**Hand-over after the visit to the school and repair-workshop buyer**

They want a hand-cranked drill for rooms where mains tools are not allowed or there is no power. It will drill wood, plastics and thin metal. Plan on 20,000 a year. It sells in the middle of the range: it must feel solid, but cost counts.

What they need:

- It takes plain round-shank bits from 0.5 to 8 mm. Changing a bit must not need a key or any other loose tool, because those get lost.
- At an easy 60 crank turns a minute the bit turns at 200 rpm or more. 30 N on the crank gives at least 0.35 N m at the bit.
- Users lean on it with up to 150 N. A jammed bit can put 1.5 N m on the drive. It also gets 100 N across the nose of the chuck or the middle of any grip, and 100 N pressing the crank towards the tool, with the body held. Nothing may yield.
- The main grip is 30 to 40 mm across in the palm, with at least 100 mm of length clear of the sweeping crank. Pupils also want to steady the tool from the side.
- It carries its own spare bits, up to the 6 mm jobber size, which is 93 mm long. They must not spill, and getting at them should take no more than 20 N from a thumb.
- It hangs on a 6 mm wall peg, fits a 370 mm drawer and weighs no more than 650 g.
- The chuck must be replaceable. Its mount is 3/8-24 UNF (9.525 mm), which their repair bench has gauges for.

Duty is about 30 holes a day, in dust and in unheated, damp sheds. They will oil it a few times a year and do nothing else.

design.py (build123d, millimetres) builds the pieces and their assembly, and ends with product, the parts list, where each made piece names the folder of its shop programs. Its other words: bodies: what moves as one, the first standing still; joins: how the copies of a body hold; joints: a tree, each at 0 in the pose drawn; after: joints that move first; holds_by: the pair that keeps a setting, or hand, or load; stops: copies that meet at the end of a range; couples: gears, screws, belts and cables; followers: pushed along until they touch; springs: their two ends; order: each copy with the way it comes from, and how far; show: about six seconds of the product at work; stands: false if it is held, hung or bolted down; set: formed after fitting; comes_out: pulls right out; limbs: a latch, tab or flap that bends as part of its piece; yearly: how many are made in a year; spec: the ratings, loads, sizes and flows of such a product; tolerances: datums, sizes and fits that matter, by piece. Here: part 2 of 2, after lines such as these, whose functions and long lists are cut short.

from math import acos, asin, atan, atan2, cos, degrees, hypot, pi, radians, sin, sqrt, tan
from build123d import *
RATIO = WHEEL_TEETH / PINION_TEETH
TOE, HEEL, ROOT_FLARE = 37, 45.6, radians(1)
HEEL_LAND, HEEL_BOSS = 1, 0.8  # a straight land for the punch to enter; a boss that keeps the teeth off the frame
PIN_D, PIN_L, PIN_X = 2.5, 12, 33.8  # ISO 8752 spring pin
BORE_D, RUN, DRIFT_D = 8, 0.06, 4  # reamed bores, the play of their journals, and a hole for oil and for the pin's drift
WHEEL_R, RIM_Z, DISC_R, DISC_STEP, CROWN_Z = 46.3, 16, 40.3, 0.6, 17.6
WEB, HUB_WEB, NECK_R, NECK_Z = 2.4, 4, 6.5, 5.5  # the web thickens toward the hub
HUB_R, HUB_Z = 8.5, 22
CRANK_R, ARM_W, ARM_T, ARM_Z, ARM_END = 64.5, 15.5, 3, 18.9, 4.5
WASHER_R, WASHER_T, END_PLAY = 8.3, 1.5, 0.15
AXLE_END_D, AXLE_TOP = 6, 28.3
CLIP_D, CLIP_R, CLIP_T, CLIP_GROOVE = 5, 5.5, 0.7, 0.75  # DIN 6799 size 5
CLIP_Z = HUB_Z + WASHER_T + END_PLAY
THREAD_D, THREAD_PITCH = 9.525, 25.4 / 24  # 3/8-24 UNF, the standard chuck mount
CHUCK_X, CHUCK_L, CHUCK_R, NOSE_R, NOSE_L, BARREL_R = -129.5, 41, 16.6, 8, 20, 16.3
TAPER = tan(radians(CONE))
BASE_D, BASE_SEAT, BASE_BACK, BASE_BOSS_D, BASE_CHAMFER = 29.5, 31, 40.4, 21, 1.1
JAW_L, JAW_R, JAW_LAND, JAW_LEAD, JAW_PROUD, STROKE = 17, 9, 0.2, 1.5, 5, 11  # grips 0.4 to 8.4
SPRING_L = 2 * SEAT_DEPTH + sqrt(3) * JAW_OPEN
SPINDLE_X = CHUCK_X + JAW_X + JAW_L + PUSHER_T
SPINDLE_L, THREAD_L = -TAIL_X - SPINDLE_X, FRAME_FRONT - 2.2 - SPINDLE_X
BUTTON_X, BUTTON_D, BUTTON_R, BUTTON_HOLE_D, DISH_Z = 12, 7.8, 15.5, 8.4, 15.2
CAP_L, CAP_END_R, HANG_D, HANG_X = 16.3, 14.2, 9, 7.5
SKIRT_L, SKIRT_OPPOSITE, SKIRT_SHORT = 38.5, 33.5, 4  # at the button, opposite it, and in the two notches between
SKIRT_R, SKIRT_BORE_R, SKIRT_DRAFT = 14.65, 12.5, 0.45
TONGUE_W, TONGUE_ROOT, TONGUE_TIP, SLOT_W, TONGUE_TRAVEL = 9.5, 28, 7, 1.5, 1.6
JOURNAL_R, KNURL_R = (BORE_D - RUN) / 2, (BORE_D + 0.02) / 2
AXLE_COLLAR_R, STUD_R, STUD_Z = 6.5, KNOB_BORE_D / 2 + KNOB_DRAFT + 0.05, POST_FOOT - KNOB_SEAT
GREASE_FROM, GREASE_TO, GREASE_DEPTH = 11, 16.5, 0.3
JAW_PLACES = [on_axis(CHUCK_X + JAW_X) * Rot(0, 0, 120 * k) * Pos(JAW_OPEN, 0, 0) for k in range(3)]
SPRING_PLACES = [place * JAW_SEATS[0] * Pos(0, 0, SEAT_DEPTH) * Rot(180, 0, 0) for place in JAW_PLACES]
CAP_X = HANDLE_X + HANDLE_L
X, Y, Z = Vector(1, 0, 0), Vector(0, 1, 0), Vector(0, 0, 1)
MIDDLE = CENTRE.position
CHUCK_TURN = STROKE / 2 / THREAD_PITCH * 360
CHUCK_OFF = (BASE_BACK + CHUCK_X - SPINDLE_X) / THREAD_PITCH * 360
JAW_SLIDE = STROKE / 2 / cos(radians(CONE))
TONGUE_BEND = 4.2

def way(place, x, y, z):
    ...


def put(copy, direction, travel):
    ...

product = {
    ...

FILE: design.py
    "joints": [
        {"name": "crank", "type": "hinge", "on": "frame", "moves": "wheel", "at": MIDDLE, "axis": Z, "holds_by": "hand"},
        {"name": "knob", "type": "hinge", "on": "wheel", "moves": "crank knob", "at": MIDDLE - X * CRANK_R + Z * (ARM_Z + ARM_T), "axis": Z},
        {"name": "spindle", "type": "hinge", "on": "frame", "moves": "spindle", "at": MIDDLE - X * TOE, "axis": X},
        {"name": "idler", "type": "hinge", "on": "frame", "moves": "idler", "at": MIDDLE + X * TOE, "axis": X},
        # closing ends where the jaws meet the bit or each other; opening, where the pusher lands in its nest
        {"name": "chuck", "type": "screw", "on": "spindle", "moves": "chuck", "at": MIDDLE + X * (CHUCK_X + BASE_SEAT), "axis": X,
         "pitch": THREAD_PITCH, "range": [-CHUCK_OFF, CHUCK_TURN], "comes_out": True},
        {"name": "pusher", "type": "slide", "on": "chuck", "moves": "pusher", "at": MIDDLE + X * SPINDLE_X, "axis": X, "range": [-STROKE / 2, STROKE / 2]},
        *[{"name": f"jaw {k}", "type": "slide", "on": "chuck", "moves": f"jaw {k}", "at": place.position,
           "axis": way(place, TAPER, 0, 1).normalized(), "range": [-JAW_SLIDE, JAW_SLIDE]} for k, place in enumerate(JAW_PLACES, 1)],
        {"name": "cap", "type": "slide", "on": "frame", "moves": "cap", "at": MIDDLE + X * CAP_X, "axis": X,
         "range": [0, SKIRT_L + 4], "comes_out": True, "after": {"catch": TONGUE_BEND}},
    ],
    "limbs": [{"name": "catch", "of": "Cap-1", "at": MIDDLE + (CAP_X - TONGUE_ROOT, 0, SKIRT_R - 1), "axis": Y, "range": [0, TONGUE_BEND],
               "box": [[-TONGUE_ROOT, -(TONGUE_W + SLOT_W) / 2, SKIRT_BORE_R - 1.2], [SLOT_W / 2 - TONGUE_TIP, (TONGUE_W + SLOT_W) / 2, BUTTON_R + 1]]}],
    "stops": [
        {"joint": "pusher", "at": STROKE / 2, "between": ["Pusher-1", "Chuck base-1"]},
        {"joint": "cap", "at": 0, "between": ["Cap-1", "Handle-1"]},
    ],
    "couples": [
        {"follows": "spindle", "drive": "crank", "ratio": RATIO, "between": ["Pinion-1", "Wheel-1"]},
        {"follows": "idler", "drive": "crank", "ratio": -RATIO, "between": ["Pinion-2", "Wheel-1"]},
    ],
    "followers": [{"joint": "pusher", "between": ["Pusher-1", "Spindle-1"], "toward": 1},
                  *[{"joint": f"jaw {k}", "between": [f"Jaw-{k}", "Pusher-1"], "toward": 1} for k in (1, 2, 3)]],
    "springs": [{"copy": f"Jaw spring-{k}", "from": [f"jaw {k}", place.position], "to": [f"jaw {k % 3 + 1}", (place * Pos(0, 0, SPRING_L)).position]}
                for k, place in enumerate(SPRING_PLACES, 1)],
    "order": [
        {"group": "jaws", "steps": [
            {"put": ["Jaw-1"]},
            put("Jaw spring-1", way(SPRING_PLACES[0], 0, 0, 1), 10),
            put("Jaw spring-3", way(SPRING_PLACES[2], 0, 0, -1), 10),
            put("Jaw-2", way(SPRING_PLACES[0], 0, 0, 1), 15),
            put("Jaw spring-2", way(SPRING_PLACES[1], 0, 0, 1), 10),
            # the last two spring ends are bent into the third jaw's seats as it closes in
            put("Jaw-3", way(JAW_PLACES[2], 1, 0, 0), 15)]},
        # cone, jaws and pusher are greased; the spindle is screwed in before the chuck is lifted, and holds the pusher by its stem
        {"group": "chuck", "steps": [{"put": ["Cone liner-1"]}, put("Chuck shell-1", -X, 45), put("@jaws", X, 45),
                                     put("Pusher-1", X, 30), put("Chuck base-1", X, 20), put("Spindle-1", X, 30)]},
        {"group": "crank", "steps": [{"put": ["Knob pin-1"]}, put("Knob-1", -Z, 50), put("Crank arm-1", -Z, 10)]},
        {"group": "wheel", "steps": [{"put": ["Wheel-1"]}, put("@crank", Z, 15), put("Crank screw, thread lock-1", Z, 15)]},
        {"group": "handle", "steps": [{"put": ["Handle rod-1"]}, put("Handle-1", X, 35)]},
        {"put": ["Frame-1"]},
        # the ball's bore is packed with grease, which the spindle spreads over both its bearings
        put("Thrust ball-1", -X, 65), put("Pinion-1", Z, 30), put("@chuck", -X, 60), put("Pinion pin-1", Z, 20),
        # a ram inside the magazine presses on the rod's bare end
        put("Pinion-2", Z, 30), put("@handle", X, 55),
        put("Axle-1", Z, 45), put("Knob-2", -Z, 30),
        # the axle's waist is filled with grease; its collar and the teeth are greased too
        put("@wheel", Z, 35), put("Thrust washer-1", Z, 10), put("E-clip-1", -Y, 15),
        put("Cap-1", X, 45),
    ],
    "show": [
        {"move": {"chuck": 0.75 * CHUCK_TURN}, "seconds": 1.5},
        {"move": {"crank": -720, "knob": 720}, "seconds": 3.5, "steady": True},
        {"move": {"chuck": -0.5 * CHUCK_TURN}, "seconds": 1.5},
    ],
    "stands": False,
    "tolerances": {
        # the wheel's end play: from the axle's collar to its groove, less hub, washer and clip
        "Axle": {"datums": [[AXLE_COLLAR_R - 1, 0, NECK_Z], [JOURNAL_R, 0, GREASE_FROM - 1]],
                 "features": [{"at": [(CLIP_D + AXLE_END_D) / 4, 0, CLIP_Z + CLIP_GROOVE], "place": 0.03}]},
        "Wheel": {"datums": [[NECK_R - 1, 0, NECK_Z], [0, 0, RIM_Z]], "features": [{"at": [HUB_R - 2, 0, HUB_Z], "place": 0.05}]},
        "Thrust washer": {"datums": [[CLIP_R - 1, 0, 0]], "features": [{"at": [CLIP_R - 1, 0, WASHER_T], "place": 0.05}]},
        # the pinion's place in its pocket: from the spindle's tail to the pin, and from the pin to the heel
        "Spindle": {"datums": [[0, 0, SPINDLE_L], [0, JOURNAL_R, SPINDLE_L / 2]],
                    "features": [{"at": [0, 0, -PIN_X - SPINDLE_X], "d": PIN_D, "position": 0.2}]},
        "Pinion": {"datums": [[HEEL + HEEL_BOSS, BORE_D / 2 + 1, 0], [HEEL, 0, 0]],
                   "features": [{"at": [PIN_X, 0, BORE_D / 2 + 1], "d": PIN_D, "position": 0.2}]},
    },
    "spec": {"size": [CAP_X + CAP_L - CHUCK_X, None, None], "grams": 550, "mates": [["Spindle-1", "3/8-24"]],
             "work": [{"drive": "crank", "by": "hand", "out": "spindle", "travel": 360 * RATIO, "newtons": 350}],
             "loads": [{"on": "Chuck shell-1", "newtons": 150, "way": X}, {"joint": "spindle", "newton_metres": 1.5},
                       *[{"on": copy, "newtons": 100, "way": direction} for copy, direction in (
                           ("Knob-1", Y), ("Knob-1", -Z), ("Knob-2", -X), ("Handle-1", Z), ("Handle-1", X), ("Chuck shell-1", Z))]]},
}
